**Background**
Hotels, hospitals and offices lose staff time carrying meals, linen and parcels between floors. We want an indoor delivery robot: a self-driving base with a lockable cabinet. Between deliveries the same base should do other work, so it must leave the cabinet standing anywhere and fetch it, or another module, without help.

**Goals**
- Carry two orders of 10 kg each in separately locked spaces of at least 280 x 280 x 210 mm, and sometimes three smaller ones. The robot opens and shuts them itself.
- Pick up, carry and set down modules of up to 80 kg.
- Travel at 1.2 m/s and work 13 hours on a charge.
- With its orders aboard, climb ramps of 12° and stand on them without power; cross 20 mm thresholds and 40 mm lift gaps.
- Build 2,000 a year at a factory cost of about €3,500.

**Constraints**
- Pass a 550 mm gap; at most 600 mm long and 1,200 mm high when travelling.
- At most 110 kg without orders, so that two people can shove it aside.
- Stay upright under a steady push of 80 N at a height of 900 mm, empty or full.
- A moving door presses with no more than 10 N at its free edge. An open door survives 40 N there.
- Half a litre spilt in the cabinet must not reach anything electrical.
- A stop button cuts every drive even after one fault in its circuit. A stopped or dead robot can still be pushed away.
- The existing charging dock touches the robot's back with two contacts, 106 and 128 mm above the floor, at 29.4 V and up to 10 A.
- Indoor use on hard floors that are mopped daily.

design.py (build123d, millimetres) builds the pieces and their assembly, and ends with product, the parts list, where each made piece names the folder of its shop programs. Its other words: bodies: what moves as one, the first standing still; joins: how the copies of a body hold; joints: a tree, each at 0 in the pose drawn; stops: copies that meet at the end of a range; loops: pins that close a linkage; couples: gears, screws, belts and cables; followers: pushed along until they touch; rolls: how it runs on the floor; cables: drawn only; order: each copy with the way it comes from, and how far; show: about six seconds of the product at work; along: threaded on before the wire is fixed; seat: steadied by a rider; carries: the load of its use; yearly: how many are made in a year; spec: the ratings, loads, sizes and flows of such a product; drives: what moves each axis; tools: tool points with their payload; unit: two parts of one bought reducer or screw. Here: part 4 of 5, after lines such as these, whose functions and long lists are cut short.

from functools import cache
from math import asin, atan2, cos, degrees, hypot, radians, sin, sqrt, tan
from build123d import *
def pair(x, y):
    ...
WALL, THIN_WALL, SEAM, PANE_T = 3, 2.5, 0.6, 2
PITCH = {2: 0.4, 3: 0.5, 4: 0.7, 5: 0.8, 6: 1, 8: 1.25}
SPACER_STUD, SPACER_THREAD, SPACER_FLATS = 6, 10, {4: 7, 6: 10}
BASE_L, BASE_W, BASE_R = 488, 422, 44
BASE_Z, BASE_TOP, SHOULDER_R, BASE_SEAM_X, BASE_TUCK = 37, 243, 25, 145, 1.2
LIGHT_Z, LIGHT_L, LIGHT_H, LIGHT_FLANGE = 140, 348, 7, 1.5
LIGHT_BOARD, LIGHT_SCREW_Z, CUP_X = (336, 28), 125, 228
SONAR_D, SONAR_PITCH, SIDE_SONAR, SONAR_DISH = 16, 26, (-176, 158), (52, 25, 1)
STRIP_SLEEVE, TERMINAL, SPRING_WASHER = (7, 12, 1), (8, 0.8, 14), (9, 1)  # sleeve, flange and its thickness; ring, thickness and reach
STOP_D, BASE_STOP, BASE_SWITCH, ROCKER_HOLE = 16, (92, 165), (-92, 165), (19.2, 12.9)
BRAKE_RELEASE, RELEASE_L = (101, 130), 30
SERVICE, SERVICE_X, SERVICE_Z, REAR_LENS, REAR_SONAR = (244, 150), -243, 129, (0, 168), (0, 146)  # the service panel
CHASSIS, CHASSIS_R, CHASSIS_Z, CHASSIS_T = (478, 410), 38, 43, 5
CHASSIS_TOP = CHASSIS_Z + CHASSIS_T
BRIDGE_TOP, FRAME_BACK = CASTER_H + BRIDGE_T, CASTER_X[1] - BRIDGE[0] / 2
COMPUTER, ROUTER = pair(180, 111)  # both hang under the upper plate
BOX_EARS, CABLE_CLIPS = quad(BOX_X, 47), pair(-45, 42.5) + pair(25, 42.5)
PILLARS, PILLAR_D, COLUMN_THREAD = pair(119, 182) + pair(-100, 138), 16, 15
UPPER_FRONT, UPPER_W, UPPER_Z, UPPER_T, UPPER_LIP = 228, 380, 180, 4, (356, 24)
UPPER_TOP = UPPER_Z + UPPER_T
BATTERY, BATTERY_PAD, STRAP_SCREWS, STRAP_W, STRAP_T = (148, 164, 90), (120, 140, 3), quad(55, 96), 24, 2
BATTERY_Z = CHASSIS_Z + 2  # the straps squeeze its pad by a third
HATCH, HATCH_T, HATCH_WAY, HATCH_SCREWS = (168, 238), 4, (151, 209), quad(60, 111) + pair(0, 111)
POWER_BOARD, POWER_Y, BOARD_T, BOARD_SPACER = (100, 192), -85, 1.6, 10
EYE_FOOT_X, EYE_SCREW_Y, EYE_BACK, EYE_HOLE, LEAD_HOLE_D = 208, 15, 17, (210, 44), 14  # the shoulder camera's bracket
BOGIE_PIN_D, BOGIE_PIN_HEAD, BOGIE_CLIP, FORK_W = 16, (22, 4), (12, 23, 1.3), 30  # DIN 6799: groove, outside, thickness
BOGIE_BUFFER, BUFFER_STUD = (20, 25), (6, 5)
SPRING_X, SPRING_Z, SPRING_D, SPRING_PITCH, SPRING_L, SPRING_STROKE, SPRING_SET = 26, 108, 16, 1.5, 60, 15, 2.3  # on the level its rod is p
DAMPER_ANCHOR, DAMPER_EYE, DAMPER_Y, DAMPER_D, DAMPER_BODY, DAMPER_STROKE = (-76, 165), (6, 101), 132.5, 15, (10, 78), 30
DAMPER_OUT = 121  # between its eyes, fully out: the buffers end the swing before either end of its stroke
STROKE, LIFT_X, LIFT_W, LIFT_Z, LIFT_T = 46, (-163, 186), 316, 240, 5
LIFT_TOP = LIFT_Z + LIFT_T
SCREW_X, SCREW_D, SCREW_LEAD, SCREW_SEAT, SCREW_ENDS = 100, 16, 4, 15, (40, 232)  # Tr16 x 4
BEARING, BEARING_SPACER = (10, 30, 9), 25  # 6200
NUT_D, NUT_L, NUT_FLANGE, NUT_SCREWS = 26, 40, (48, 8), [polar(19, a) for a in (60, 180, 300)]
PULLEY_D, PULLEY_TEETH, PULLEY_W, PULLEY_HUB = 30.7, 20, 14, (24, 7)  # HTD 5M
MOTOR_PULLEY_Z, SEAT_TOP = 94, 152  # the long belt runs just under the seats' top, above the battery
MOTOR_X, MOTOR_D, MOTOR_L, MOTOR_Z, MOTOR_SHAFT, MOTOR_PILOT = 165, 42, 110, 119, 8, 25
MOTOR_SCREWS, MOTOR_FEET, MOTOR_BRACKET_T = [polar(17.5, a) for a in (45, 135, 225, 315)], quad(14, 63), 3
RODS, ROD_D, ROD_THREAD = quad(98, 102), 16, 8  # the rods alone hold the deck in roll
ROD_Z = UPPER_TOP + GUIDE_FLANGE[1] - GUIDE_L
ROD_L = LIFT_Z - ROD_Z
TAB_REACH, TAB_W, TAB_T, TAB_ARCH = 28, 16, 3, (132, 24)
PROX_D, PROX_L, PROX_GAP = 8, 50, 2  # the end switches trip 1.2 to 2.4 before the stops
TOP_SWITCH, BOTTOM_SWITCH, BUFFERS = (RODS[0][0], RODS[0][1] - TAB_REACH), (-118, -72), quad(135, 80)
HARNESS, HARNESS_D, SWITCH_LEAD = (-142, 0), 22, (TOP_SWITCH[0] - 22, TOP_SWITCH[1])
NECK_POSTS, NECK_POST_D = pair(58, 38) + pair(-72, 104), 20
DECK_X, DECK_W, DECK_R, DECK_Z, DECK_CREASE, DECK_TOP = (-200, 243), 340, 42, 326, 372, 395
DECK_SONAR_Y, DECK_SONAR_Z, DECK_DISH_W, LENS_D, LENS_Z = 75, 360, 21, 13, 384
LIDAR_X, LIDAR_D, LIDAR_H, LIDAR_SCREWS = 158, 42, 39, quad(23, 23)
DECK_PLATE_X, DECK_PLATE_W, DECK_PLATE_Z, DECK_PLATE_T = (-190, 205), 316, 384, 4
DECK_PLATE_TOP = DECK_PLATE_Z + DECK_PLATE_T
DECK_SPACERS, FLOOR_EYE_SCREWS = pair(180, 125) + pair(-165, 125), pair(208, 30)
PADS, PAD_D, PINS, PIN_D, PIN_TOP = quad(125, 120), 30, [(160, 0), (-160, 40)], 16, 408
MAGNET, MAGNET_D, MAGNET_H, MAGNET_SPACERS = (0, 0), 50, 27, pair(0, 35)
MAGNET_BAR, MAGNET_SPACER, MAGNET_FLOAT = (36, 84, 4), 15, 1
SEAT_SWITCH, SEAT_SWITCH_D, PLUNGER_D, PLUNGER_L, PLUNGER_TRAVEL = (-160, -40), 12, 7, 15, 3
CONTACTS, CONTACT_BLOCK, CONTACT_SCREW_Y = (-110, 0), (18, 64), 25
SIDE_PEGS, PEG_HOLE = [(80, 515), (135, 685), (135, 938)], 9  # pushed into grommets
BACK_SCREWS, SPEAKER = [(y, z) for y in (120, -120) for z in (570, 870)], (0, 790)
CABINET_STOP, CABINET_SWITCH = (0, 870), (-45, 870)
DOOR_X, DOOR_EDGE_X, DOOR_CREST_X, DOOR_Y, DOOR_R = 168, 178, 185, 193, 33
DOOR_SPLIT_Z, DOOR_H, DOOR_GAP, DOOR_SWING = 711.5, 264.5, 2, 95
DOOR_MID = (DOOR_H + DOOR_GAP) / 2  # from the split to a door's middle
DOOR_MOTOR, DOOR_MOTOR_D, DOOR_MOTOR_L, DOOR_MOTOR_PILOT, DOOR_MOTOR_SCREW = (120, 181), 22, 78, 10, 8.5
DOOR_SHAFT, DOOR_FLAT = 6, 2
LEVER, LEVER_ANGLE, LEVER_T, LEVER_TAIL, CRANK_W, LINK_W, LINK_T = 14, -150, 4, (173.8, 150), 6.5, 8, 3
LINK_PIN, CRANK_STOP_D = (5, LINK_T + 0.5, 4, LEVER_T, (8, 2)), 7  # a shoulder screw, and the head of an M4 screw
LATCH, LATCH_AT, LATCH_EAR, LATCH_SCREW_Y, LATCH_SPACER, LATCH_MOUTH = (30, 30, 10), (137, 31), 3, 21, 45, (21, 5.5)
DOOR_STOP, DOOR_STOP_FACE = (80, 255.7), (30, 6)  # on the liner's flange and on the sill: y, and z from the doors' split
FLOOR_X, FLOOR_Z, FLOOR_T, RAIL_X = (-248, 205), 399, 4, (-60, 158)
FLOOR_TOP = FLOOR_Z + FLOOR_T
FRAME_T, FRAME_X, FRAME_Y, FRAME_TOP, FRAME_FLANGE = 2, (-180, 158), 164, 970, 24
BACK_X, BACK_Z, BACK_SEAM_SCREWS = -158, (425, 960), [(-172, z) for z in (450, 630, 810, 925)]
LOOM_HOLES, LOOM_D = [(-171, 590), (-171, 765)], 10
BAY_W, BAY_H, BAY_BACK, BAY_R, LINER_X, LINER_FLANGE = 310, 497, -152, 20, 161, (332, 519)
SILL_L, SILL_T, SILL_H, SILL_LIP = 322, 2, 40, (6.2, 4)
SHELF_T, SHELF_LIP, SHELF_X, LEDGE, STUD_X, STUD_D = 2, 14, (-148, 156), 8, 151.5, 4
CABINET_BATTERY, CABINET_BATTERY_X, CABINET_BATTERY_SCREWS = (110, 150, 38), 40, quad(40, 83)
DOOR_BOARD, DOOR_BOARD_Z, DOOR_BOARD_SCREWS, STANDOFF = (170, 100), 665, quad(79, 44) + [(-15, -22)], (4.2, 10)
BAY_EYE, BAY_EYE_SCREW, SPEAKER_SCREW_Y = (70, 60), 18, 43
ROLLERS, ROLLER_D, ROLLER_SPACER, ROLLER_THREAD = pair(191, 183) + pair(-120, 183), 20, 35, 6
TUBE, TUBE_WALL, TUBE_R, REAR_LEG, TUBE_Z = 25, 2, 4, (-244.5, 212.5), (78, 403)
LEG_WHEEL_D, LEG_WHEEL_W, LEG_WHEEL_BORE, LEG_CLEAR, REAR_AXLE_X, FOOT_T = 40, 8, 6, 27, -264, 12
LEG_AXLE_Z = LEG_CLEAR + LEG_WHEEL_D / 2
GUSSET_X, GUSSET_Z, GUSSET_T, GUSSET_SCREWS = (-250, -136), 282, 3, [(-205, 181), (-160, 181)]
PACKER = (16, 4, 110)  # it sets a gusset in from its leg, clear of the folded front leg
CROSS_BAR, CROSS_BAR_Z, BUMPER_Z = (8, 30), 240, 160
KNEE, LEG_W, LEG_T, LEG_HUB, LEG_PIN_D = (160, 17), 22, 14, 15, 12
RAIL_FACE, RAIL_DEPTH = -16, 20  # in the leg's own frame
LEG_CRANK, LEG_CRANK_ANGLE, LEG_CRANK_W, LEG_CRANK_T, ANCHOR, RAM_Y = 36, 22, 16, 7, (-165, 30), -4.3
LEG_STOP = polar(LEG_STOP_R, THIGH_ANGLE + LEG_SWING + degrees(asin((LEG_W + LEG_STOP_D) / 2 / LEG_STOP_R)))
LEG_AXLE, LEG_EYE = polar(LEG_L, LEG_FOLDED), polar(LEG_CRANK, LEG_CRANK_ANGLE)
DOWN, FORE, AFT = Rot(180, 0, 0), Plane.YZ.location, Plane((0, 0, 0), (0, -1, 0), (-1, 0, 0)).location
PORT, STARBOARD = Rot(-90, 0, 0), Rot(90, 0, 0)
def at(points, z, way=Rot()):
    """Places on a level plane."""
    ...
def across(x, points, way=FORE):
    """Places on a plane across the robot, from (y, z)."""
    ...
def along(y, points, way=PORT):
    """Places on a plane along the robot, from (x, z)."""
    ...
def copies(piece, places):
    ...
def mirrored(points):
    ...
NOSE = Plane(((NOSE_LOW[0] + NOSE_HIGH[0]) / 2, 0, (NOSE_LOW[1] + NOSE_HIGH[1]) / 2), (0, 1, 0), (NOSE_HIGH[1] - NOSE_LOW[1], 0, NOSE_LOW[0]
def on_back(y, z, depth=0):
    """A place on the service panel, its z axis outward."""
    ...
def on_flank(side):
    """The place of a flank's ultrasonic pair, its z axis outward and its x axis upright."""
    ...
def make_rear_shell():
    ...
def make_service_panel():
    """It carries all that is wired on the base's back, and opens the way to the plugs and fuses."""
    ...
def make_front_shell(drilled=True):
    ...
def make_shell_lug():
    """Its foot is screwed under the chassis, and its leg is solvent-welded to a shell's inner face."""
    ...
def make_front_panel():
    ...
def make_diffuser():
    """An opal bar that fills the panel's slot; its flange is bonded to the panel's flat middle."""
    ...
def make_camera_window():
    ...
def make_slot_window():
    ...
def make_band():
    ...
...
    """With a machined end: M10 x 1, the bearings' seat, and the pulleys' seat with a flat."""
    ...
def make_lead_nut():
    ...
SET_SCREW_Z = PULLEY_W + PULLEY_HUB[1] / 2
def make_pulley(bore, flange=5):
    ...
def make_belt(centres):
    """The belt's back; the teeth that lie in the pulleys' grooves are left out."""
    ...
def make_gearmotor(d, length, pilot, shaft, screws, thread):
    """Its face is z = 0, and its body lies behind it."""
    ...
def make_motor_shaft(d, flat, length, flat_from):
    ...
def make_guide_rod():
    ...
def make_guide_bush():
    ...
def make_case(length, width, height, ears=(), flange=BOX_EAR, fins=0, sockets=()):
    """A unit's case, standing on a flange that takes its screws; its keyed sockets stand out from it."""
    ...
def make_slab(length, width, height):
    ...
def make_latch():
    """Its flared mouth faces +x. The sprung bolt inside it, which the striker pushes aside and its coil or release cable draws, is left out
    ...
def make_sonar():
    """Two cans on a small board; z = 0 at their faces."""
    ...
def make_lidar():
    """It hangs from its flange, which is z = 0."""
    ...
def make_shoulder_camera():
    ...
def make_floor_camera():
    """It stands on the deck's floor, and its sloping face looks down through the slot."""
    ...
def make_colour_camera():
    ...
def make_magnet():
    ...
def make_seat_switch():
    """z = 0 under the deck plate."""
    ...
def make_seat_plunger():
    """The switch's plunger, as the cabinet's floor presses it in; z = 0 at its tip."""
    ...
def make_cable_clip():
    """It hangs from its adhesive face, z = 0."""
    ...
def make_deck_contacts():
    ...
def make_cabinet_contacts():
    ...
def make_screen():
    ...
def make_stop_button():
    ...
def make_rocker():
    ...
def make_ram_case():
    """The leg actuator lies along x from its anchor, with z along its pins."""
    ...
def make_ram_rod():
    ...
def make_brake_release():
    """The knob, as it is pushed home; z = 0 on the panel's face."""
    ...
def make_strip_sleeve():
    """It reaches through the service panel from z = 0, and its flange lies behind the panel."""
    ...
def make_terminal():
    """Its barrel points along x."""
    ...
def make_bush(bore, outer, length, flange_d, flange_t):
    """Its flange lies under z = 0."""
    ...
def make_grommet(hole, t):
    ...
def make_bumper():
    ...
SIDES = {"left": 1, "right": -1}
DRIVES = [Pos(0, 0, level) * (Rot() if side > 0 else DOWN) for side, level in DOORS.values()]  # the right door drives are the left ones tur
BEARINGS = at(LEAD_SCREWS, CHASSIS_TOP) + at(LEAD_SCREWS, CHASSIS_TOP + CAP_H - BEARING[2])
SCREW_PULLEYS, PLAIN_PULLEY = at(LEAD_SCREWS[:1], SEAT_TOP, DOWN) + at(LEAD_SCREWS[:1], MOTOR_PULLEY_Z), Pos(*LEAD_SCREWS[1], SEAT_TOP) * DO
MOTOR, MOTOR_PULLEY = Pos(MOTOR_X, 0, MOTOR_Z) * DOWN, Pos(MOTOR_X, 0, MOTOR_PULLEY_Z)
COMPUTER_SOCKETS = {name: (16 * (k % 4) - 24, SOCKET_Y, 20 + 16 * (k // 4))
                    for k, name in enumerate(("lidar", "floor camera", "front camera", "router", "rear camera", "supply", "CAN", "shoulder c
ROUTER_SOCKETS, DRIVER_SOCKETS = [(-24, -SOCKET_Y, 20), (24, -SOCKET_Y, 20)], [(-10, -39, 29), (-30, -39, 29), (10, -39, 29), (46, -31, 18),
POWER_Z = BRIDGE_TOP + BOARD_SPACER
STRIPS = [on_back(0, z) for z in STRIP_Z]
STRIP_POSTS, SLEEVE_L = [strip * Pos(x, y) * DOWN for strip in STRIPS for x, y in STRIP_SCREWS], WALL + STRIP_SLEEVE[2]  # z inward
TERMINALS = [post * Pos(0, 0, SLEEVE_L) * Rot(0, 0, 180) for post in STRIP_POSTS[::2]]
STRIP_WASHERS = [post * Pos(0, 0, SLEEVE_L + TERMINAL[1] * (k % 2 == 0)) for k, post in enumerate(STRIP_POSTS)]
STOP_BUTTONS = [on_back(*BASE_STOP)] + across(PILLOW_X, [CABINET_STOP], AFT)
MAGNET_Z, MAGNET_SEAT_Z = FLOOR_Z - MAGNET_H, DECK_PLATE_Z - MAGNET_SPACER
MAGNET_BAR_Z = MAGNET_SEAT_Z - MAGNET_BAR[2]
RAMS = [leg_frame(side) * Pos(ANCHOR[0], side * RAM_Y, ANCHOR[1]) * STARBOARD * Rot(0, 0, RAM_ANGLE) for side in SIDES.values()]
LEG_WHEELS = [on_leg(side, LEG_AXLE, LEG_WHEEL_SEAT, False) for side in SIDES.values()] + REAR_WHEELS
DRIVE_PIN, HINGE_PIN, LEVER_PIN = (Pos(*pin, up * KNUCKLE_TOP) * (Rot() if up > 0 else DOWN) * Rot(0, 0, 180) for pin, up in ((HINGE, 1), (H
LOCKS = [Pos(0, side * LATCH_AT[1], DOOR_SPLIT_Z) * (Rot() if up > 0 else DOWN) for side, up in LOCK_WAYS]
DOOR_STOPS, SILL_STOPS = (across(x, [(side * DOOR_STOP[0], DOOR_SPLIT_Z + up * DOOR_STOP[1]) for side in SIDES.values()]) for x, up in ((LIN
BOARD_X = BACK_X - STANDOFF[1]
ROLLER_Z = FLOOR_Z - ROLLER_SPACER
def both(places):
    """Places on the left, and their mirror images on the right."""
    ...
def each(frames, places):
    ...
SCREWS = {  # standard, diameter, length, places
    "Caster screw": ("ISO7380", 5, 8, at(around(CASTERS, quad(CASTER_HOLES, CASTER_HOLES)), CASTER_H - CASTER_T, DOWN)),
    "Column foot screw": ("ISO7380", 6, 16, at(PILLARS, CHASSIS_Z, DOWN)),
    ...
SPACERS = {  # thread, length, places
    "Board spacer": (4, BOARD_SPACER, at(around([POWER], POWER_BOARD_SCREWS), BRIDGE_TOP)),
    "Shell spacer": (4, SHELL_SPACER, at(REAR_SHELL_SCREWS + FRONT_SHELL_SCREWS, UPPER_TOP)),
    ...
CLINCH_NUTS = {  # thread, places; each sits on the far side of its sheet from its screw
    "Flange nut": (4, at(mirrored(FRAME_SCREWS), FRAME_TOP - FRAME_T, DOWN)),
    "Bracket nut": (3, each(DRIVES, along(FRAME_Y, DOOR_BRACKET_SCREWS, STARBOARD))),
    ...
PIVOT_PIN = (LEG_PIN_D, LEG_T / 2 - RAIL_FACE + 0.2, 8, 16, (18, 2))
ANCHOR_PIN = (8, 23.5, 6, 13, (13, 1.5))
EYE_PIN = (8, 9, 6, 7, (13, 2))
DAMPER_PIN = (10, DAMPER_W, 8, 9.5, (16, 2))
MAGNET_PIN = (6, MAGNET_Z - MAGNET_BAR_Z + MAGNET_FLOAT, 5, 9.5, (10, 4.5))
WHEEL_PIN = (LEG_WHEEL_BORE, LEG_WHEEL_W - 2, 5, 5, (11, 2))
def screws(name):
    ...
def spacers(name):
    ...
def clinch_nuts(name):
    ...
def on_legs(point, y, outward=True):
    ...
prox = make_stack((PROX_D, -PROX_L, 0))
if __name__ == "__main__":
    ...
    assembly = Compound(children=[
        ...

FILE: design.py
        Pos(0, 0, UPPER_Z) * make_upper_plate(),  # Upper plate-1
        Pos(0, 0, CHASSIS_Z - HATCH_T) * make_hatch(),  # Hatch-1
        Pos(0, 0, CHASSIS_Z) * make_slab(*BATTERY_PAD),  # Battery pad-1

        Pos(0, 0, BATTERY_Z) * make_case(*BATTERY),  # Battery-1
        *copies(make_battery_strap(), at([(x, 0) for x, _ in STRAP_SCREWS[::2]], CHASSIS_Z)),  # Battery strap
        Pos(*COMPUTER, UPPER_Z) * DOWN * make_case(84, 82, 52, BOX_EARS, fins=10, sockets=COMPUTER_SOCKETS.values()),  # Computer-1
        Pos(*ROUTER, UPPER_Z) * DOWN * make_case(84, 80, 28, BOX_EARS, sockets=ROUTER_SOCKETS),  # Router-1
        *copies(make_cable_clip(), at(CABLE_CLIPS, UPPER_Z)),  # Cable clip
        Pos(*DRIVER, BRIDGE_TOP) * make_case(97, 126, 31, DRIVER_EARS, fins=14, sockets=DRIVER_SOCKETS),  # Wheel driver-1
        Pos(*POWER, POWER_Z) * make_power_board(),  # Power board-1
        *copies(make_lead_screw(), at(LEAD_SCREWS, 0)),  # Lead screw
        *copies(make_lead_nut(), at(LEAD_SCREWS, LIFT_Z)),  # Lead nut
        *copies(ring(16.4, BEARING[0], BEARING[2]), BEARINGS),  # Bearing inner
        *copies(ring(BEARING[1], 16.5, BEARING[2]), BEARINGS),  # Bearing outer
        *copies(ring(SCREW_SEAT, BEARING[0] + 0.1, BEARING_SPACER), at(LEAD_SCREWS, CHASSIS_TOP + BEARING[2])),  # Bearing sleeve
        *copies(make_nut(BEARING[0], 16, 5, 2), at(LEAD_SCREWS, CHASSIS_TOP, DOWN)),  # Bearing nut
        *copies(make_bearing_cap(), each(CAP_FRAMES, [Pos(0, 0, CHASSIS_TOP)])),  # Bearing cap
        *copies(make_pulley(SCREW_SEAT), SCREW_PULLEYS),  # Screw pulley
        PLAIN_PULLEY * make_pulley(SCREW_SEAT, flange=0),  # Plain pulley-1
        MOTOR_PULLEY * make_pulley(MOTOR_SHAFT),  # Motor pulley-1
        *copies(make_set_screw(), each([*SCREW_PULLEYS, PLAIN_PULLEY], across(SCREW_SEAT / 2 + 4.5, [(0, SET_SCREW_Z)])) + each([MOTOR_PULLEY], across(MOTOR_SHAFT / 2 + 4.5, [(0, SET_SCREW_Z)]))),  # Set screw
        Pos(0, 0, SEAT_TOP - PULLEY_W / 2) * make_belt(2 * SCREW_X),  # Screw belt-1
        Pos((SCREW_X + MOTOR_X) / 2, 0, MOTOR_PULLEY_Z + PULLEY_W / 2) * make_belt(MOTOR_X - SCREW_X),  # Motor belt-1
        Pos(MOTOR_X, 0, CHASSIS_TOP) * make_motor_bracket(),  # Motor bracket-1
        MOTOR * make_gearmotor(MOTOR_D, MOTOR_L, MOTOR_PILOT, MOTOR_SHAFT, MOTOR_SCREWS, 4),  # Lift motor-1
        MOTOR * make_motor_shaft(MOTOR_SHAFT, MOTOR_SHAFT / 2 - 0.5, MOTOR_Z - MOTOR_PULLEY_Z, 3),  # Lift motor shaft-1
        *copies(make_guide_bush(), at(RODS, UPPER_TOP)),  # Guide bush
        *copies(make_guide_rod(), at(RODS, ROD_Z)),  # Guide rod
        *copies(make_stop_tab(), [Pos(0, y, ROD_Z - TAB_T) * Rot(0, 0, 180 * (y < 0)) for _, y in RODS[:2]]),  # Stop tab
        *copies(make_stack((20, UPPER_TOP + STROKE - LIFT_Z, 0)), at(BUFFERS, UPPER_TOP, DOWN)),  # Buffer
        *copies(prox, [Pos(*TOP_SWITCH, ROD_Z + PROX_GAP) * DOWN, Pos(*BOTTOM_SWITCH, LIFT_Z - STROKE - PROX_GAP)]),  # Inductive switch
        *copies(make_nut(PROX_D, 13, 4), at([TOP_SWITCH, BOTTOM_SWITCH], UPPER_Z, DOWN)),  # Switch nut
        Pos(0, 0, UPPER_TOP) * make_camera_bracket(),  # Camera bracket-1
        EYE * make_shoulder_camera(),  # Shoulder camera-1
        make_rear_shell(),  # Rear shell-1
        make_service_panel(),  # Service panel-1
        on_back(*REAR_LENS) * make_colour_camera(),  # Rear camera-1
        make_front_shell(),  # Front shell-1
        *copies(make_shell_lug(), SHELL_LUGS),  # Shell lug
        make_front_panel(),  # Front panel-1
        Pos(BASE_L / 2 - THIN_WALL, 0, LIGHT_Z) * FORE * make_diffuser(),  # Diffuser-1
        Pos(CUP_X - BOARD_T, 0, LIGHT_BOARD_Z) * FORE * make_light_board(),  # Light board-1
        NOSE.location * Pos(0, 1, -WALL - PANE_T) * make_camera_window(),  # Camera window-1
        *copies(make_sonar(), [on_flank(side) * Pos(0, 0, -SONAR_DISH[2]) for side in SIDES.values()] + DECK_SONARS + [on_back(*REAR_SONAR)]),  # Ultrasonic pair
        *copies(make_charge_strip(), STRIPS),  # Charge strip
        *copies(make_strip_sleeve(), STRIP_POSTS),  # Strip sleeve
        *copies(make_terminal(), TERMINALS),  # Ring terminal
        *copies(ring(SPRING_WASHER[0], 4.3, SPRING_WASHER[1]), STRIP_WASHERS),  # Strip washer
        *copies(make_nut(4, 7, 3.2, 1.8), each(STRIP_WASHERS, [Pos(0, 0, SPRING_WASHER[1])])),  # Strip nut
        *copies(make_grommet(HARNESS_D, UPPER_T), at([HARNESS], UPPER_Z)),  # Frame grommet
        *copies(make_grommet(HARNESS_D, LIFT_T), at([HARNESS], LIFT_Z)),  # Lift grommet
        *copies(make_grommet(LEAD_HOLE_D, UPPER_T), at([EYE_HOLE, SWITCH_LEAD], UPPER_Z)),  # Lead grommet
        *copies(make_grommet(LOOM_D, 2 * FRAME_T), both(along(FRAME_Y - FRAME_T, LOOM_HOLES))),  # Loom grommet
        *copies(make_grommet(PEG_HOLE, FRAME_T), both(along(FRAME_Y, SIDE_PEGS))),  # Peg grommet
        *copies(make_rocker(), [on_back(*BASE_SWITCH), *across(PILLOW_X, [CABINET_SWITCH], AFT)]),  # Power switch
        *copies(make_stop_button(), STOP_BUTTONS),  # Stop button
        on_back(*BRAKE_RELEASE) * make_brake_release(),  # Brake release-1
        *copies(make_nut(STOP_D, 19, 3), each([*STOP_BUTTONS, on_back(*BRAKE_RELEASE)], [Pos(0, 0, -WALL - 3)])),  # Button nut
        Pos(0, 0, LIFT_Z) * make_lift_plate(),  # Lift plate-1
        *copies(make_neck_post(), at(NECK_POSTS, LIFT_TOP)),  # Neck post
        make_band(),  # Band-1
        make_neck(),  # Neck-1
        make_deck_tray(),  # Deck tray-1
        make_deck_lid(),  # Deck lid-1
        Pos(0, 0, DECK_PLATE_Z) * make_deck_plate(),  # Deck plate-1
        Pos(LIDAR_X, 0, DECK_Z) * make_lidar(),  # Lidar-1
        make_floor_camera(),  # Floor camera-1
        CHIN.location * Pos(0, 0, -WALL - PANE_T) * make_slot_window(),  # Slot window-1
        Pos(DECK_X[1] - 1.5, 0, LENS_Z) * FORE * make_colour_camera(),  # Front camera-1
        *copies(make_locating_pin(), at(PINS, DECK_PLATE_TOP)),  # Locating pin
        *copies(make_stack((PAD_D, 0, FLOOR_Z - DECK_TOP), (4, -12, 0)), at(PADS, DECK_TOP)),  # Pad
        Pos(*MAGNET, MAGNET_Z) * make_magnet(),  # Holding magnet-1
        Pos(*MAGNET, MAGNET_SEAT_Z) * ring(MAGNET_BAR[0], 8, MAGNET_Z - MAGNET_SEAT_Z),  # Magnet washer-1
        Pos(*MAGNET, MAGNET_BAR_Z) * make_magnet_bar(),  # Magnet bar-1
        Pos(*MAGNET, MAGNET_Z) * DOWN * make_shoulder_screw(*MAGNET_PIN),  # Magnet pin-1
        Pos(*SEAT_SWITCH, DECK_PLATE_Z) * make_seat_switch(),  # Seat switch-1
        Pos(*SEAT_SWITCH, FLOOR_Z) * make_seat_plunger(),  # Seat plunger-1
        Pos(*SEAT_SWITCH, DECK_PLATE_TOP) * make_nut(SEAT_SWITCH_D, 17, 3),  # Seat switch nut-1
        Pos(*CONTACTS, DECK_PLATE_TOP) * make_deck_contacts(),  # Deck contacts-1
        Pos(0, 0, FLOOR_Z) * make_cabinet_floor(),  # Cabinet floor-1
        Pos(*CONTACTS, FLOOR_TOP) * make_cabinet_contacts(),  # Cabinet contacts-1
        Pos(CABINET_BATTERY_X, 0, FLOOR_TOP) * make_case(*CABINET_BATTERY, CABINET_BATTERY_SCREWS),  # Cabinet battery-1
        *copies(ring(ROLLER_D, ROLLER_THREAD + 0.05, 12), at(ROLLERS, ROLLER_Z, DOWN)),  # Guide roller
        *copies(make_rear_leg(), at(pair(*REAR_LEG), TUBE_Z[0])),  # Rear leg
        *copies(make_rear_foot(), [Pos(REAR_AXLE_X, side * REAR_LEG[1] + FOOT_T / 2, LEG_AXLE_Z) * STARBOARD for side in SIDES.values()]),  # Rear foot
        Pos(REAR_LEG[0] - 4.5, 0, CROSS_BAR_Z) * make_cross_bar(),  # Cross bar-1
        *copies(make_gusset_packer(), at(pair(REAR_LEG[0], REAR_LEG[1] - (TUBE + PACKER[1]) / 2), GUSSET_Z)),  # Gusset packer
        Pos(0, 0, FLOOR_Z) * make_left_gusset(),  # Left gusset-1
        Pos(0, 0, FLOOR_Z) * make_right_gusset(),  # Right gusset-1
        *copies(make_nut(6, 10, 5.2, 1.8), at(mirrored(GUSSET_SCREWS), FLOOR_TOP)),  # Gusset nut
        *copies(make_bumper(), across(REAR_LEG[0] + TUBE / 2, [(side * REAR_LEG[1], BUMPER_Z) for side in SIDES.values()])),  # Bumper
        leg_frame(1) * STARBOARD * make_left_leg(),  # Left leg-1
        leg_frame(-1) * STARBOARD * make_right_leg(),  # Right leg-1
        *copies(make_bush(LEG_PIN_D, LEG_PIN_D + 2, LEG_HUB + LEG_T / 2 + 0.9, 20, 0.9), on_legs((0, 0), -LEG_HUB)),  # Leg bush
        *copies(make_shoulder_screw(*PIVOT_PIN), on_legs((0, 0), RAIL_FACE)),  # Pivot pin
        *copies(make_nut(8, 13, 6.8, 2.4), on_legs((0, 0), RAIL_FACE - FLOOR_T, False)),  # Pivot nut
        *copies(make_nut(8, 13, 4), on_legs(LEG_STOP, RAIL_FACE)),  # Stop nut
        *copies(make_ram_case(), RAMS),  # Leg actuator
        *copies(make_ram_rod(), RAMS),  # Actuator rod
        *copies(make_shoulder_screw(*ANCHOR_PIN), on_legs(ANCHOR, RAIL_FACE)),  # Anchor pin
        *copies(make_nut(6, 10, 5.2, 1.8), on_legs(ANCHOR, RAIL_FACE - FLOOR_T, False)),  # Anchor nut
        *copies(make_shoulder_screw(*EYE_PIN), on_legs(LEG_EYE, LEG_T / 2 - LEG_CRANK_T, False)),  # Eye pin
        *copies(make_wheel(LEG_WHEEL_D, LEG_WHEEL_W, LEG_WHEEL_BORE, 2.4), each(LEG_WHEELS, [Pos(0, 0, 0.2)])),  # Leg wheel
        *copies(make_shoulder_screw(*WHEEL_PIN), LEG_WHEELS),  # Wheel pin
        Pos(0, 0, FLOOR_TOP) * make_left_side_plate(),  # Left side plate-1
        Pos(0, 0, FLOOR_TOP) * make_right_side_plate(),  # Right side plate-1
        TRAY * make_liner_tray(),  # Liner tray-1
        Pos(BACK_X, 0, BACK_Z[0]) * make_back_plate(),  # Back plate-1
        Pos(0, 0, FRAME_TOP) * make_top_plate(),  # Top plate-1
        *copies(ring(STANDOFF[0], 3, STANDOFF[1]), across(BACK_X, BOARD_STANDOFFS, AFT)),  # Standoff
        Pos(BOARD_X, 0, DOOR_BOARD_Z) * AFT * make_door_board(),  # Door board-1
        Pos(BACK_X - FRAME_T, *SPEAKER) * AFT * make_case(72, 40, 24, [(SPEAKER_SCREW_Y, 0), (-SPEAKER_SCREW_Y, 0)]),  # Speaker-1
        Pos(*BAY_EYE, TOP_Z) * make_case(24, 24, 14, pair(0, BAY_EYE_SCREW)),  # Bay camera-1
        Pos(0, 0, DOOR_SPLIT_Z) * make_liner(),  # Liner-1
        Pos(LINER_X, 0, DOOR_SPLIT_Z - LINER_FLANGE[1] / 2) * make_sill(),  # Sill-1
        Pos(0, 0, SHELF_Z) * make_shelf(),  # Shelf-1
        *copies(make_stack((STUD_D + 2, -3, 0), (STUD_D, 0, WALL), (STUD_D + 0.8, WALL, WALL + 1.5)), each([Pos(0, 0, DOOR_SPLIT_Z)], STUDS)),  # Shelf stud
        Pos(0, DIVIDER_T / 2, SHELF_Z + SHELF_T) * STARBOARD * make_divider(),  # Divider-1
        make_skirt(),  # Skirt-1
        make_left_side_shell(),  # Left side shell-1
        make_right_side_shell(),  # Right side shell-1
        make_crown(),  # Crown-1
        make_rear_cover(),  # Rear cover-1
        GLASS.location * make_screen(),  # Screen-1
        *copies(make_door_a(), DRIVES[::3]),  # Door A
        *copies(make_door_b(), DRIVES[1:3]),  # Door B
        *copies(make_door_inner(), DRIVES),  # Door inner
        *copies(make_door_bracket(), DRIVES),  # Door bracket
        *copies(make_drive_plate(), each(DRIVES, [Pos(0, 0, DOOR_MOTOR_Z)])),  # Drive plate
        *copies(make_gearmotor(DOOR_MOTOR_D, DOOR_MOTOR_L, DOOR_MOTOR_PILOT, DOOR_SHAFT, DOOR_MOTOR_SCREWS, 2), each(DRIVES, at([DOOR_MOTOR], DOOR_MOTOR_Z))),  # Door motor
        *copies(make_motor_shaft(DOOR_SHAFT, DOOR_FLAT, 10, LEVER_Z - DOOR_MOTOR_Z), each(DRIVES, at([DOOR_MOTOR], DOOR_MOTOR_Z, Rot(0, 0, LEVER_ANGLE)))),  # Door motor shaft
        *copies(make_door_crank(), each(DRIVES, at([DOOR_MOTOR], LEVER_Z, Rot(0, 0, LEVER_ANGLE)))),  # Door crank
        *copies(make_door_link(), each(DRIVES, at([CRANK_TIP], LINK_Z, Rot(0, 0, LINK_ANGLE)))),  # Door link
        *copies(make_door_lever(), each(DRIVES, [Pos(0, 0, LEVER_Z)])),  # Door lever
        *copies(make_shoulder_screw(*LINK_PIN), each(DRIVES, at([LEVER_TIP, CRANK_TIP], KNUCKLE_Z))),  # Link pin
        *copies(make_clevis_pin(HINGE_GRIP), each(DRIVES, [HINGE_PIN])),  # Hinge pin
        *copies(make_clevis_pin(DRIVE_GRIP), each(DRIVES, [DRIVE_PIN])),  # Drive pin
        *copies(make_clevis_pin(LEVER_GRIP), each(DRIVES, [LEVER_PIN])),  # Lever pin
        *copies(make_clip(), each(DRIVES, [pin * Pos(0, 0, -grip - 0.62) for pin, grip in ((HINGE_PIN, HINGE_GRIP), (DRIVE_PIN, DRIVE_GRIP))])),  # Hinge clip
        *copies(make_clip(), each(DRIVES, [LEVER_PIN * Pos(0, 0, -LEVER_GRIP - 0.62)])),  # Lever clip
        *copies(make_striker(), each(LOCKS, [Pos(DOOR_X, 0, DOOR_MID + STRIKER_Z)])),  # Striker
        *copies(make_latch(), each(LOCKS, [Pos(LATCH_AT[0], 0, LATCH_Z)])),  # Latch
        *copies(make_slab(*DOOR_STOP_FACE, DOOR_X - LINER_X), DOOR_STOPS),  # Door stop

        *copies(make_slab(*DOOR_STOP_FACE, DOOR_X - LINER_X - SILL_T), SILL_STOPS),  # Sill stop
        *clinch_nuts("Flange nut"),  # Flange nut
        *clinch_nuts("Bracket nut"),  # Bracket nut
        *clinch_nuts("Seam nut"),  # Seam nut
        *clinch_nuts("Liner nut"),  # Liner nut
        *clinch_nuts("Back nut"),  # Back nut
        *clinch_nuts("Top nut"),  # Top nut
        *spacers("Board spacer"),  # Board spacer
        *spacers("Shell spacer"),  # Shell spacer
        *spacers("Band spacer"),  # Band spacer
        *spacers("Deck spacer"),  # Deck spacer
        *spacers("Magnet spacer"),  # Magnet spacer
        *spacers("Roller spacer"),  # Roller spacer
        *spacers("Latch spacer"),  # Latch spacer
        *screws("Caster screw"),  # Caster screw
        *screws("Column foot screw"),  # Column foot screw
        *screws("Column head screw"),  # Column head screw
        *screws("Axle screw"),  # Axle screw
        *screws("Cap screw"),  # Cap screw
        *screws("Lift motor screw"),  # Lift motor screw
        *screws("Motor foot screw"),  # Motor foot screw
        *screws("Strap screw"),  # Strap screw
        *screws("Hatch screw"),  # Hatch screw
        *screws("Case screw"),  # Case screw
        *screws("Driver screw"),  # Driver screw
        *screws("Power board screw"),  # Power board screw
        *screws("Guide screw"),  # Guide screw
        *screws("Camera foot screw"),  # Camera foot screw
        *screws("Camera screw"),  # Camera screw
        *screws("Shell screw"),  # Shell screw
        *screws("Lug screw"),  # Lug screw
        *screws("Panel screw"),  # Panel screw
        *screws("Strip screw"),  # Strip screw
        *screws("Service screw"),  # Service screw
        *screws("Rod head screw"),  # Rod head screw
        *screws("Rod foot screw"),  # Rod foot screw
        *screws("Nut screw"),  # Nut screw
        *screws("Neck foot screw"),  # Neck foot screw
        *screws("Neck head screw"),  # Neck head screw
        *screws("Band screw"),  # Band screw
        *screws("Deck screw"),  # Deck screw
        *screws("Lidar screw"),  # Lidar screw
        *screws("Floor camera screw"),  # Floor camera screw
        *screws("Pin screw"),  # Pin screw
        *screws("Coupling screw"),  # Coupling screw
        *screws("Magnet bar screw"),  # Magnet bar screw
        *screws("Gusset screw"),  # Gusset screw
        *screws("Floor screw"),  # Floor screw
        *screws("Frame foot screw"),  # Frame foot screw
        *screws("Frame head screw"),  # Frame head screw
        *screws("Back seam screw"),  # Back seam screw
        *screws("Roller screw"),  # Roller screw
        *screws("Leg stop"),  # Leg stop
        *screws("Skirt screw"),  # Skirt screw
        *screws("Liner screw"),  # Liner screw
        *screws("Bay camera screw"),  # Bay camera screw
        *screws("Latch screw"),  # Latch screw
        *screws("Speaker screw"),  # Speaker screw
        *screws("Door board screw"),  # Door board screw
        *screws("Door motor screw"),  # Door motor screw
        *screws("Crank stop"),  # Crank stop
        *screws("Door bracket screw"),  # Door bracket screw
        *screws("Door screw"),  # Door screw
        *screws("Striker screw"),  # Striker screw
        *screws("Side screw"),  # Side screw
        *screws("Crown screw"),  # Crown screw
        *screws("Back screw"),  # Back screw
    ])


# ======== The product
WHITE, DARK, GREY, BLACK = "#eeeae0 plastic", "#33363b plastic", "#6f716e plastic", "black plastic"
WHITE_COAT, BLACK_COAT, ZINC = "#eeeae0 paint", "#26282b paint", "zinc steel"
S235, S355, DC01, ALUMINIUM = "mild steel S235", "structural steel S355", "steel DC01", "aluminium 6061-T6"
MADE = {
    "Chassis": (S235, BLACK_COAT), "Bridge": (S235, BLACK_COAT), "Upper plate": (S235, ZINC), "Lift plate": (S235, ZINC), "Deck plate": (S355, ZINC),
    "Left wall": (S355, BLACK_COAT), "Right wall": (S355, BLACK_COAT), "Bogie sole": (S355, BLACK_COAT), "Bogie web": (S355, BLACK_COAT), "Bogie hub": (S355, BLACK_COAT),
    "Bogie cheek": (S355, BLACK_COAT), "Spring perch": (S355, BLACK_COAT), "Carrier": (ALUMINIUM, "aluminium"), "Magnet bar": (S235, ZINC),
    "Pillar": (ALUMINIUM, "aluminium"), "Neck post": (ALUMINIUM, "aluminium"), "Bearing cap": (ALUMINIUM, "aluminium"), "Locating pin": ("stainless steel 303", "stainless steel"),
    "Hatch": (S235, ZINC), "Battery strap": (DC01, ZINC), "Motor bracket": (S235, ZINC), "Stop tab": (S235, ZINC), "Camera bracket": (DC01, ZINC), "Charge strip": ("copper", "nickel"),
    "Rear shell": ("ABS", WHITE), "Service panel": ("ABS V0", WHITE), "Front shell": ("ABS", WHITE), "Shell lug": ("ABS", WHITE), "Front panel": ("ABS", WHITE), "Diffuser": ("PC", "#b9c4ff plastic"),
    "Camera window": ("acrylic", BLACK), "Slot window": ("acrylic", BLACK), "Band": ("ABS", DARK), "Neck": ("ABS", GREY), "Deck tray": ("ABS", WHITE), "Deck lid": ("ABS", WHITE),
    "Cabinet floor": (S355, ZINC), "Left side plate": (DC01, ZINC), "Right side plate": (DC01, ZINC), "Back plate": (DC01, ZINC), "Top plate": (DC01, ZINC), "Liner tray": (DC01, ZINC),
    "Rear leg": (S235, WHITE_COAT), "Rear foot": (S235, WHITE_COAT), "Cross bar": (S235, WHITE_COAT), "Gusset packer": (S235, WHITE_COAT),
    "Left gusset": (S235, WHITE_COAT), "Right gusset": (S235, WHITE_COAT), "Left leg": ("aluminium A380", WHITE_COAT), "Right leg": ("aluminium A380", WHITE_COAT),
    "Liner": ("ABS", "#d5d6d2 plastic"), "Sill": ("ABS", "#d5d6d2 plastic"), "Shelf": ("aluminium 5052-H32", "aluminium"), "Divider": ("aluminium 5052-H32", "aluminium"),
    "Skirt": ("ABS", WHITE), "Left side shell": ("ABS", WHITE), "Right side shell": ("ABS", WHITE), "Crown": ("ABS", WHITE), "Rear cover": ("ABS", WHITE),
    "Door A": ("ABS", "#f4f6f7 plastic"), "Door B": ("ABS", "#f4f6f7 plastic"), "Door inner": ("PC-ABS", WHITE), "Door bracket": (S355, ZINC), "Drive plate": (S355, ZINC),
    "Door crank": (S355, ZINC), "Door lever": (S355, ZINC), "Door link": (S355, ZINC), "Striker": (DC01, ZINC),
    "Power board": ("FR4", "green plastic"), "Door board": ("FR4", "green plastic"), "Light board": ("FR4", "white plastic"),
}


def thread(d, start, end, male=False, pitch=None):
    return {"male": male, "d": d, "pitch": pitch or PITCH[d], "from": list(start), "to": list(end)}


def tapped_holes(d, points, z0, z1):
    return [thread(d, (x, y, z0), (x, y, z1)) for x, y in points]


def unit(name, material, finish, grams, *threads):
    return {"bought": name, "material": material, "finish": finish, "grams": grams, **({"threads": list(threads)} if threads else {})}


def shoulder_screw(sizes, grams, kind="low-head"):
    d, length, size, depth, _ = sizes
    return unit(f"{kind} shoulder screw {d} x {length:g}, M{size}", "steel", "steel", grams, thread(size, (0, 0, 0), (0, 0, -depth), True))


HUB_MOTOR = "hub servo motor 150 mm, 24 V 250 W, 4096-line encoder, spring-applied brake of 13 N m with Bowden hand release, honeycomb tyre"
CASTER = "swivel plate caster 63 mm, polyurethane wheel, 70 kg"
GAS_SPRING = f"gas spring plunger M16 x 1.5, {SPRING_STROKE} stroke, 240 N rising to 310 N"
DAMPER = f"hydraulic damper 6/15 with eyes, {DAMPER_STROKE} stroke, {DAMPER_OUT} extended, 10 N s/mm inward and 2.5 outward, 800 N at most"
LEAD_SCREW = "lead screw Tr16 x 4 with machined ends and bronze flange nut"
LIFT_MOTOR = "geared DC motor 42 mm, 24 V 60 W, 19:1, with encoder"
DOOR_GEARMOTOR = "geared DC motor 22 mm, 24 V 3 W, 231:1, with encoder, slip clutch of 0.9 N m and 6 mm shaft"
LIMIT_SWITCH = "plunger limit switch M12 x 1, 24 V 3 A, two positive-opening break contacts that open at 2 mm, and an overlapping make contact that closes at 1 mm"
RAM = "micro linear actuator 24 V 5 W, 60 stroke, 150 N, self-locking screw that holds 1200 N, with position potentiometer"
BOUGHT = {
    "Caster plate": unit(CASTER, "steel", ZINC, 120), "Caster fork": unit(CASTER, "steel", "blackened steel", 95), "Caster wheel": unit(CASTER, "TPU", "#3a3532 plastic", 75),
    "Hub stator": unit(HUB_MOTOR, "steel", "steel", 180), "Hub rotor": unit(HUB_MOTOR, "steel", BLACK_COAT, 3100), "Tyre": unit(HUB_MOTOR, "rubber", "black rubber", 400),
    "Bogie bush": unit("wrapped PTFE-lined flanged bush 16 x 18 x 12", "bronze", "bronze", 6),
    "Bogie pin": unit(f"grooved clevis pin 16, grip {BOGIE_GRIP:g}, hardened and ground", "steel", ZINC, 87), "Bogie clip": {"bought": f"DIN6799 {BOGIE_CLIP[0]}"},
    "Bogie buffer": unit("polyurethane buffer 20 x 25 with M6 stud, 95 Shore A", "rubber PU", "black rubber", 15, thread(BUFFER_STUD[0], (0, 0, 0), (0, 0, -BUFFER_STUD[1]), True)),
    "Gas spring": unit(GAS_SPRING, "steel", "blackened steel", 65, thread(SPRING_D, (0, 0, 0), (0, 0, SPRING_L), True, SPRING_PITCH)), "Gas spring rod": unit(GAS_SPRING, "steel", "steel", 8),
    "Gas spring nut": {"bought": "ISO4035 M16x1.5"}, "Damper": unit(DAMPER, "steel", BLACK_COAT, 70), "Damper rod": unit(DAMPER, "steel", "chrome", 18),
    "Damper pin": shoulder_screw(DAMPER_PIN, 20), "Damper nut": {"bought": "ISO4035 M8"}, "Damper eye pin": shoulder_screw(EYE_PIN, 7),
    "Cable clip": unit("self-adhesive flat cable clamp 34 wide, with snap lid", "PA6", BLACK, 3),
    "Battery": unit("lithium battery pack 25.2 V 30 Ah with protection board, thermistor and RS-485 gauge", "ABS", "#2659b5 plastic", 4600),
    "Battery pad": unit("self-adhesive foam pad 120 x 140 x 3", "foam", "black rubber", 5),
    "Computer": unit("navigation computer 12 V 15 W with fan, inertial unit, CAN, USB and Ethernet", "aluminium", BLACK_COAT, 620),
    "Router": unit("4G and Wi-Fi router 12 V 4 W with antennas", "aluminium", BLACK_COAT, 220),
    "Wheel driver": unit("dual hub servo driver 24 V, 2 x 15 A, 30 A peak, CAN, with two-channel safe torque off, and two brake outputs on a supply of their own", "aluminium", BLACK_COAT, 430),
    "Lead screw": unit(LEAD_SCREW, "steel", "steel", 215, thread(10, (0, 0, CHASSIS_TOP), (0, 0, SCREW_ENDS[0]), True, 1)),
    "Lead nut": unit(LEAD_SCREW, "bronze", "bronze", 195, *tapped_holes(5, NUT_SCREWS, 0, -NUT_FLANGE[1])),
    "Bearing inner": {"bought": "BEARING 6200"}, "Bearing outer": {"bought": "BEARING 6200"}, "Bearing sleeve": unit("steel spacer sleeve 10 x 15 x 25", "steel", "steel", 19),
    "Bearing nut": unit("thin self-locking nut M10 x 1 with nylon insert", "steel", ZINC, 7, thread(10, (0, 0, 0), (0, 0, 7), False, 1)),
    **{name: unit(f"toothed pulley HTD 5M, 20 teeth, bore 15, {flanges} flanges", "aluminium", "aluminium", grams, thread(4, (PULLEY_HUB[0] / 2, 0, SET_SCREW_Z), (SCREW_SEAT / 2, 0, SET_SCREW_Z)))
       for name, flanges, grams in (("Screw pulley", "with", 25), ("Plain pulley", "without", 23))},
    "Motor pulley": unit("toothed pulley HTD 5M, 20 teeth, bore 8", "aluminium", "aluminium", 31, thread(4, (PULLEY_HUB[0] / 2, 0, SET_SCREW_Z), (MOTOR_SHAFT / 2, 0, SET_SCREW_Z))),
    "Set screw": {"bought": "ISO4026 M4x5"},
    "Screw belt": unit("toothed belt HTD 500-5M-9", "rubber", "black rubber", 17), "Motor belt": unit("toothed belt HTD 230-5M-9", "rubber", "black rubber", 8),
    "Lift motor": unit(LIFT_MOTOR, "steel", "steel", 780, *tapped_holes(4, MOTOR_SCREWS, 0, -8.8)), "Lift motor shaft": unit(LIFT_MOTOR, "steel", "steel", 16),
    "Guide bush": unit("oil-free plain bush 16 x 28 x 37 with square flange, graphite-plugged bronze", "bronze", "bronze", 155),
    "Guide rod": unit(f"hardened and ground shaft {ROD_D} x {ROD_L}, tapped M{ROD_THREAD} at both ends", "hardened shaft steel", "chrome", 123,
                      thread(ROD_THREAD, (0, 0, 0), (0, 0, COLUMN_THREAD)), thread(ROD_THREAD, (0, 0, ROD_L), (0, 0, ROD_L - COLUMN_THREAD))),
    "Buffer": unit("self-adhesive rubber buffer 20 x 10", "rubber", "black rubber", 4),
    "Inductive switch": unit("inductive proximity switch M8 x 1, 24 V, NPN, non-flush, 4 mm range", "brass", "nickel", 18, thread(PROX_D, (0, 0, 0), (0, 0, -PROX_L), True, 1)),
    "Switch nut": unit("lock nut M8 x 1", "brass", "nickel", 3, thread(PROX_D, (0, 0, 0), (0, 0, 4), False, 1)),
    "Seat switch": unit(LIMIT_SWITCH, "PA6", BLACK, 28, thread(SEAT_SWITCH_D, (0, 0, 0), (0, 0, 9), True, 1)), "Seat plunger": unit(LIMIT_SWITCH, "stainless steel", "steel", 4),
    "Seat switch nut": unit("panel nut M12 x 1", "brass", "nickel", 3, thread(SEAT_SWITCH_D, (0, 0, 0), (0, 0, 3), False, 1)),
    "Shoulder camera": unit("depth camera module 5 V 2 W, USB", "aluminium", BLACK, 30, *tapped_holes(3, [(22, 0), (-22, 0)], -EYE_DEPTH, 6 - EYE_DEPTH)),
    "Floor camera": unit("floor depth sensor 5 V 2 W, USB", "aluminium", BLACK, 55, *tapped_holes(3, FLOOR_EYE_SCREWS, DECK_Z + WALL, DECK_Z + WALL + 6)),
    **{name: unit("colour camera module 5 V 1 W, USB", "ABS", BLACK, 12) for name in ("Front camera", "Rear camera")},
    "Bay camera": unit("wide-angle camera module 5 V 1 W, USB", "ABS", BLACK, 14),
    "Ultrasonic pair": unit("ultrasonic ranging module 5 V, RS-485, two 16 mm cans", "aluminium", BLACK, 12),
    "Lidar": unit("360 degree time-of-flight lidar 5 V 2 W, 25 m", "PC", BLACK, 130, *tapped_holes(3, LIDAR_SCREWS, 0, -5)),
    # Strip, sleeve, terminal, washer and nut are clamped metal to metal; the panel only lies between the strip and the sleeve's flange
    "Strip sleeve": unit("flanged brass spacer 4.3 x 7 x 3, flange 12 x 1", "brass", "nickel", 1.4), "Ring terminal": unit("crimp ring terminal M4, 2.5 mm2", "copper", "nickel", 0.8),
    "Strip washer": unit("conical spring washer DIN 6796 M4", "spring steel", ZINC, 0.4), "Strip nut": {"bought": "ISO10511 M4"},
    **{f"{name} grommet": unit(f"rubber grommet for a hole of {d} in {t} mm", "rubber", "black rubber", round(d / 14, 1))
       for name, d, t in (("Frame", HARNESS_D, UPPER_T), ("Lift", HARNESS_D, LIFT_T), ("Lead", LEAD_HOLE_D, UPPER_T), ("Loom", LOOM_D, 2 * FRAME_T), ("Peg", PEG_HOLE, FRAME_T))},
    "Power switch": {"bought": "SWITCH rocker", "finish": BLACK},
    "Stop button": unit("latching emergency stop button 16 mm, four break contacts, 24 V 3 A", "PC", "#c0281e plastic", 14, thread(STOP_D, (0, 0, 0), (0, 0, -12), True, 1)),
    "Brake release": unit("twist-lock pull knob 16 mm for two Bowden cables, with a break contact", "PA6", "#d9a514 plastic", 45, thread(STOP_D, (0, 0, 0), (0, 0, -12), True, 1)),
    "Button nut": unit("panel nut M16 x 1", "brass", "nickel", 3, thread(STOP_D, (0, 0, 0), (0, 0, 3), False, 1)),
    "Pad": unit("rubber pad 30 x 4 with M4 stud", "rubber", "black rubber", 7, thread(4, (0, 0, 0), (0, 0, -12), True)),
    "Holding magnet": unit("permanent holding magnet 50 x 27, 500 N, released by 24 V 10 W", "steel", ZINC, 360, thread(5, (0, 0, 0), (0, 0, 11))),
    "Magnet washer": unit("sponge washer 8 x 36 x 4.5, adhesive on both faces", "foam", "black rubber", 1), "Magnet pin": shoulder_screw(MAGNET_PIN, 6, "ISO 7379"),
    "Shelf stud": unit("push-in nylon stud 6 x 3, for a hole of 4 in 3 mm", "PA6", "white plastic", 0.2),
    "Deck contacts": unit("spring contact connector, 8 poles, 5 A, 4 mm stroke, pressed in by 3", "PA6", BLACK, 16, *tapped_holes(4, pair(0, CONTACT_SCREW_Y), 0, 7)),
    "Cabinet contacts": unit("contact pad connector, 8 poles, 5 A", "PA6", BLACK, 14),
    "Cabinet battery": unit("lithium battery pack 25.2 V 5 Ah with protection board, thermistor and its own 1 A charger", "ABS", "#2659b5 plastic", 1000),
    "Guide roller": unit(f"guide roller 20 x 12 with its own ball bearing, bore {ROLLER_THREAD}", "TPU", BLACK, 9),
    "Bumper": unit("self-adhesive rubber bumper 26 x 12 x 3", "rubber", "black rubber", 1),
    "Leg bush": unit("flanged plain bush 12 x 14 x 22", "bronze", "bronze", 9),
    "Pivot pin": shoulder_screw(PIVOT_PIN, 29), "Anchor pin": shoulder_screw(ANCHOR_PIN, 13), "Eye pin": shoulder_screw(EYE_PIN, 7), "Wheel pin": shoulder_screw(WHEEL_PIN, 4),
    "Pivot nut": {"bought": "ISO7040 M8"}, "Stop nut": {"bought": "ISO4035 M8"}, "Anchor nut": {"bought": "ISO7040 M6"}, "Gusset nut": {"bought": "ISO7040 M6"},
    "Leg actuator": unit(RAM, "aluminium", BLACK_COAT, 125), "Actuator rod": unit(RAM, "stainless steel", "steel", 35),
    "Leg wheel": unit("nylon wheel 40 x 8 with rubber tread, bore 6", "PA6", "#2c2a28 plastic", 13),
    "Standoff": {"bought": f"STANDOFF M3x{STANDOFF[1]}"},
    "Speaker": unit("boxed loudspeaker 4 ohm 3 W", "ABS", BLACK, 60),
    "Screen": unit("Android touchscreen computer 10.1 inch, 1920 x 1080, 12 V 8 W, with audio amplifier", "glass", "#17151c plastic", 620),
    "Door motor": unit(DOOR_GEARMOTOR, "steel", "steel", 120, *tapped_holes(2, DOOR_MOTOR_SCREWS, 0, -4.4)), "Door motor shaft": unit(DOOR_GEARMOTOR, "steel", "steel", 5),
    **{f"{name} pin": unit(f"grooved clevis pin 3, grip {grip:g}, hardened", "steel", ZINC, 0.7) for name, grip in (("Hinge", HINGE_GRIP), ("Drive", DRIVE_GRIP), ("Lever", LEVER_GRIP))},
    "Hinge clip": {"bought": "DIN6799 2.3"}, "Lever clip": {"bought": "DIN6799 2.3"}, "Link pin": shoulder_screw(LINK_PIN, 1.6),
    "Latch": unit("electric cabinet latch 24 V 5 W, holds 500 N, locked when unpowered, with door-shut switch and release cable", "steel", ZINC, 45),
    "Door stop": unit("self-adhesive rubber bumper 30 x 6 x 7", "rubber", "black rubber", 1.4), "Sill stop": unit("self-adhesive rubber bumper 30 x 6 x 5", "rubber", "black rubber", 1),
    **{name: {"bought": f"CLINCH M{d}"} for name, (d, _) in CLINCH_NUTS.items()},
    **{name: {"bought": f"{standard} {'' if standard == 'TAPPING' else 'M'}{d}x{length}"} for name, (standard, d, length, _) in SCREWS.items()},
    "Crank stop": unit("low-head cap screw DIN 7984 M4 x 6", "steel", "steel", 1.2, thread(4, (0, 0, 0), (0, 0, -6), True)),
    **{name: unit(f"hexagon spacer M{d} x {length}, male and female", "steel", ZINC, round({4: 0.3, 6: 0.65}[d] * length + 0.5),
                  thread(d, (0, 0, 0), (0, 0, -SPACER_STUD), True), thread(d, (0, 0, length), (0, 0, max(length - SPACER_THREAD, 2))))
       for name, (d, length, _) in SPACERS.items()},
}


def some(name, *numbers):
    return [f"{name}-{k}" for k in numbers]


def one(*names, k=1):
    return [f"{name}-{k}" for name in names]


def every(name, count=None):
    return some(name, *range(1, (count or len({**SCREWS, **SPACERS, **CLINCH_NUTS}[name][-1])) + 1))


def share(name, k, count):
    """The kth set of so many copies."""
    return some(name, *range((k - 1) * count + 1, k * count + 1))


def point(place):
    return [round(v, 3) for v in place.position]


def way(place, sign=1):
    return [round(sign * v, 6) for v in place.z_axis.direction]


def hinge(name, on, place, moves=None, sign=1, **more):
    return {"name": name, "type": "hinge", "on": on, "moves": moves or name, "at": point(place), "axis": way(place, sign), **more}


def slide(name, on, where, axis, reach, moves=None, **more):
    return {"name": name, "type": "slide", "on": on, "moves": moves or name, "at": list(where), "axis": list(axis), "range": list(reach), **more}


def put(names, source, travel):
    return {"put": names, "from": list(source), "travel": travel}


def drive_in(name, *numbers):
    """A step that drives screws or spacers, which all point one way."""
    places = {**SCREWS, **SPACERS}[name][-1]
    length = SCREWS[name][2] if name in SCREWS else SPACER_STUD
    return put(some(name, *numbers) if numbers else every(name), way(places[numbers[0] - 1 if numbers else 0]), length + 3)


def press_in(name, *numbers):
    """A step that presses clinch nuts, which all point one way."""
    return put(some(name, *numbers) if numbers else every(name), way(CLINCH_NUTS[name][1][numbers[0] - 1 if numbers else 0]), 5)


ABOVE, BELOW, AHEAD, BEHIND = (0, 0, 1), (0, 0, -1), (1, 0, 0), (-1, 0, 0)
SKINS = ["Door A-1", "Door B-1", "Door B-2", "Door A-2"]
LEGS, STANDOFFS = ["Left leg-1", "Right leg-1"], every("Standoff", len(BOARD_STANDOFFS))
bodies = {
    "base": [],
    "front screw": one("Lead screw", "Bearing sleeve", "Bearing nut") + some("Bearing inner", 1, 3) + some("Screw pulley", 1, 2) + some("Set screw", 1, 2),
    "rear screw": one("Lead screw", "Bearing sleeve", "Bearing nut", k=2) + some("Bearing inner", 2, 4) + ["Plain pulley-1", "Set screw-3"],
    "lift rotor": one("Lift motor shaft", "Motor pulley") + ["Set screw-4"],
    "plunger": one("Seat plunger"),
    "deck": [
        *one("Lift plate", "Lift grommet", "Band", "Neck", "Deck tray", "Deck lid", "Deck plate", "Lidar", "Floor camera", "Slot window", "Front camera", "Deck contacts"),
        *one("Holding magnet", "Magnet washer", "Magnet bar", "Magnet pin", "Seat switch", "Seat switch nut"), *every("Lead nut", 2), *every("Locating pin", 2), *some("Ultrasonic pair", 3, 4),
        *(c for name in ("Guide rod", "Neck post", "Pad") for c in every(name, 4)), *every("Stop tab", 2),
        *(c for name in ("Rod head screw", "Rod foot screw", "Nut screw", "Neck foot screw", "Neck head screw", "Band screw", "Deck screw", "Lidar screw", "Floor camera screw", "Pin screw",
                         "Coupling screw", "Magnet bar screw", "Band spacer", "Deck spacer", "Magnet spacer") for c in every(name))],
    "cabinet": [
        *one("Cabinet floor", "Cabinet contacts", "Cabinet battery", "Cross bar", "Left gusset", "Right gusset", "Left side plate", "Right side plate", "Liner tray", "Back plate", "Top plate",
             "Door board", "Speaker", "Bay camera", "Liner", "Sill", "Shelf", "Divider", "Skirt", "Left side shell", "Right side shell", "Crown", "Rear cover", "Screen"),
        *(c for name in ("Door stop", "Sill stop", "Shelf stud", "Rear leg", "Rear foot", "Gusset packer", "Bumper", "Pivot pin", "Pivot nut", "Stop nut", "Anchor pin", "Anchor nut") for c in every(name, 2)),
        *(c for name in ("Guide roller", "Loom grommet", "Door bracket", "Drive plate", "Door motor", "Hinge pin", "Latch", "Gusset nut") for c in every(name, 4)),
        *STANDOFFS, *some("Wheel pin", 3, 4, 5, 6), *one("Stop button", "Button nut", "Power switch", k=2), *every("Peg grommet", 6), *some("Hinge clip", 1, 3, 5, 7),
        *(c for name in CLINCH_NUTS for c in every(name)),
        *(c for name in ("Gusset screw", "Floor screw", "Frame foot screw", "Frame head screw", "Back seam screw", "Roller screw", "Leg stop", "Skirt screw", "Liner screw", "Bay camera screw",
                         "Speaker screw", "Door board screw", "Door motor screw", "Crank stop", "Door bracket screw", "Side screw", "Crown screw", "Back screw", "Latch screw", "Roller spacer",
                         "Latch spacer") for c in every(name))],
}
joints = [
    slide("lift", "base", (0, 0, LIFT_Z), ABOVE, (-STROKE, 0), "deck"),
    slide("seat", "deck", (*PINS[0], FLOOR_Z), ABOVE, (0, PIN_TOP - LEG_CLEAR), "cabinet", lifts_off=True, comes_out=True),  # the magnet holds it too, until its coil is fed
    slide("plunger", "deck", (*SEAT_SWITCH, DECK_PLATE_TOP), ABOVE, (0, PLUNGER_TRAVEL)),
    hinge("front screw", "base", Pos(SCREW_X, 0, CHASSIS_TOP + BEARING[2] / 2)),
    hinge("rear screw", "base", Pos(-SCREW_X, 0, CHASSIS_TOP + BEARING[2] / 2)),
    hinge("lift rotor", "base", Pos(MOTOR_X, 0, MOTOR_Z)),
]
# Lift: 60 W at 3000 rpm through 19:1 gives 2.9 N m; less the belts, on Tr16 x 4 at 35%, that is 1500 N at 10.5 mm a second, and 1750 N at the bridge's 3.5 A.
# The short belt goes on first. The long one then slips on over the rear pulley, which has no flanges; the rear screw is drawn back in its slots, and its cap and nut are tightened.
# The lift and the legs have no brakes, but screws that lock themselves
drives = [{"joint": "lift", "by": one("Lift motor", "Lift motor shaft"), "rated": 1500, "peak": 1750, "speed": 10, "brake": True}]
stops = [{"joint": "lift", "at": 0, "between": ["Stop tab-1", "Guide bush-1"]}, {"joint": "lift", "at": -STROKE, "between": ["Lift plate-1", "Buffer-1"]}]
loops, wheels, followers = [], [], [{"joint": "plunger", "between": one("Seat plunger", "Cabinet floor"), "toward": 1}]
# Screws that go into metal without a lock nut have a locking patch; the axle screws and the rollers' spacers take 6 N m
joins = [
    *([piece, "Chassis-1", "weld"] for piece in one("Bridge", "Left wall", "Right wall") + every("Bogie cheek", 2)),  # MIG, stitched
    # The lugs are screwed on and then bonded, so that they hold the shells as they lie; to come off again, the rear shell's flanks are sprung out past the wheels
    *([lug, "Rear shell-1" if place.position.X < BASE_SEAM_X else "Front shell-1", "glue"] for lug, place in zip(every("Shell lug", len(SHELL_LUGS)), SHELL_LUGS)),
    *([piece, "Upper plate-1", "glue"] for name in ("Buffer", "Cable clip") for piece in every(name, 4)),
    ["Magnet washer-1", "Magnet bar-1", "glue"], ["Holding magnet-1", "Magnet washer-1", "glue"], *([stud, "Liner-1", "snap"] for stud in every("Shelf stud", 2)),
    ["Battery pad-1", "Hatch-1", "glue"], *([piece, "Liner-1", "glue"] for piece in ["Sill-1", *every("Door stop", 2)]), *([stop, "Sill-1", "glue"] for stop in every("Sill stop", 2)),
    # Standoffs and clinch nuts are pressed in until the sheet flows into their grooves
    *([nut, "Back plate-1", "press"] for nut in STANDOFFS + every("Seam nut") + every("Liner nut") + every("Back nut")), *([nut, "Top plate-1", "press"] for nut in every("Top nut")),
    *([f"Ultrasonic pair-{k}", f"{cover}-1", "glue"] for k, cover in enumerate(("Rear shell", "Rear shell", "Deck tray", "Deck tray", "Service panel"), 1)),  # silicone
    ["Rear camera-1", "Service panel-1", "glue"],
    ["Diffuser-1", "Front panel-1", "glue"], ["Camera window-1", "Front shell-1", "glue"], ["Slot window-1", "Deck tray-1", "glue"], ["Front camera-1", "Deck lid-1", "glue"],
    ["Screen-1", "Crown-1", "glue"],  # a frame of stretch-release foam tape
    ["Power switch-1", "Service panel-1", "snap"], ["Power switch-2", "Rear cover-1", "snap"],
    ["Shelf-1", "Liner-1", "rests"], ["Divider-1", "Shelf-1", "rests"],
]
lift_steps, wheel_steps, leg_steps, wall_steps, door_steps = [], [], [], [], []

for k, pulleys in enumerate(((("Screw pulley-1", "Set screw-1"), ("Screw pulley-2", "Set screw-2")), (("Plain pulley-1", "Set screw-3"),)), 1):
    lift_steps += [
        {"group": f"screw {k}", "steps": [
            {"put": one("Lead screw", k=k)}, *(step for pulley, screw in pulleys for step in (put([pulley], BELOW, 120), put([screw], AHEAD, 10))),
            put(one("Bearing inner", "Bearing outer", k=k + 2), BELOW, 60), put(one("Bearing sleeve", k=k), BELOW, 50), put(one("Bearing cap", k=k), BELOW, 60),
            put(one("Bearing inner", "Bearing outer", k=k), BELOW, 25), put(one("Bearing nut", k=k), BELOW, 12)]},
        put([f"@screw {k}"], ABOVE, 80)]
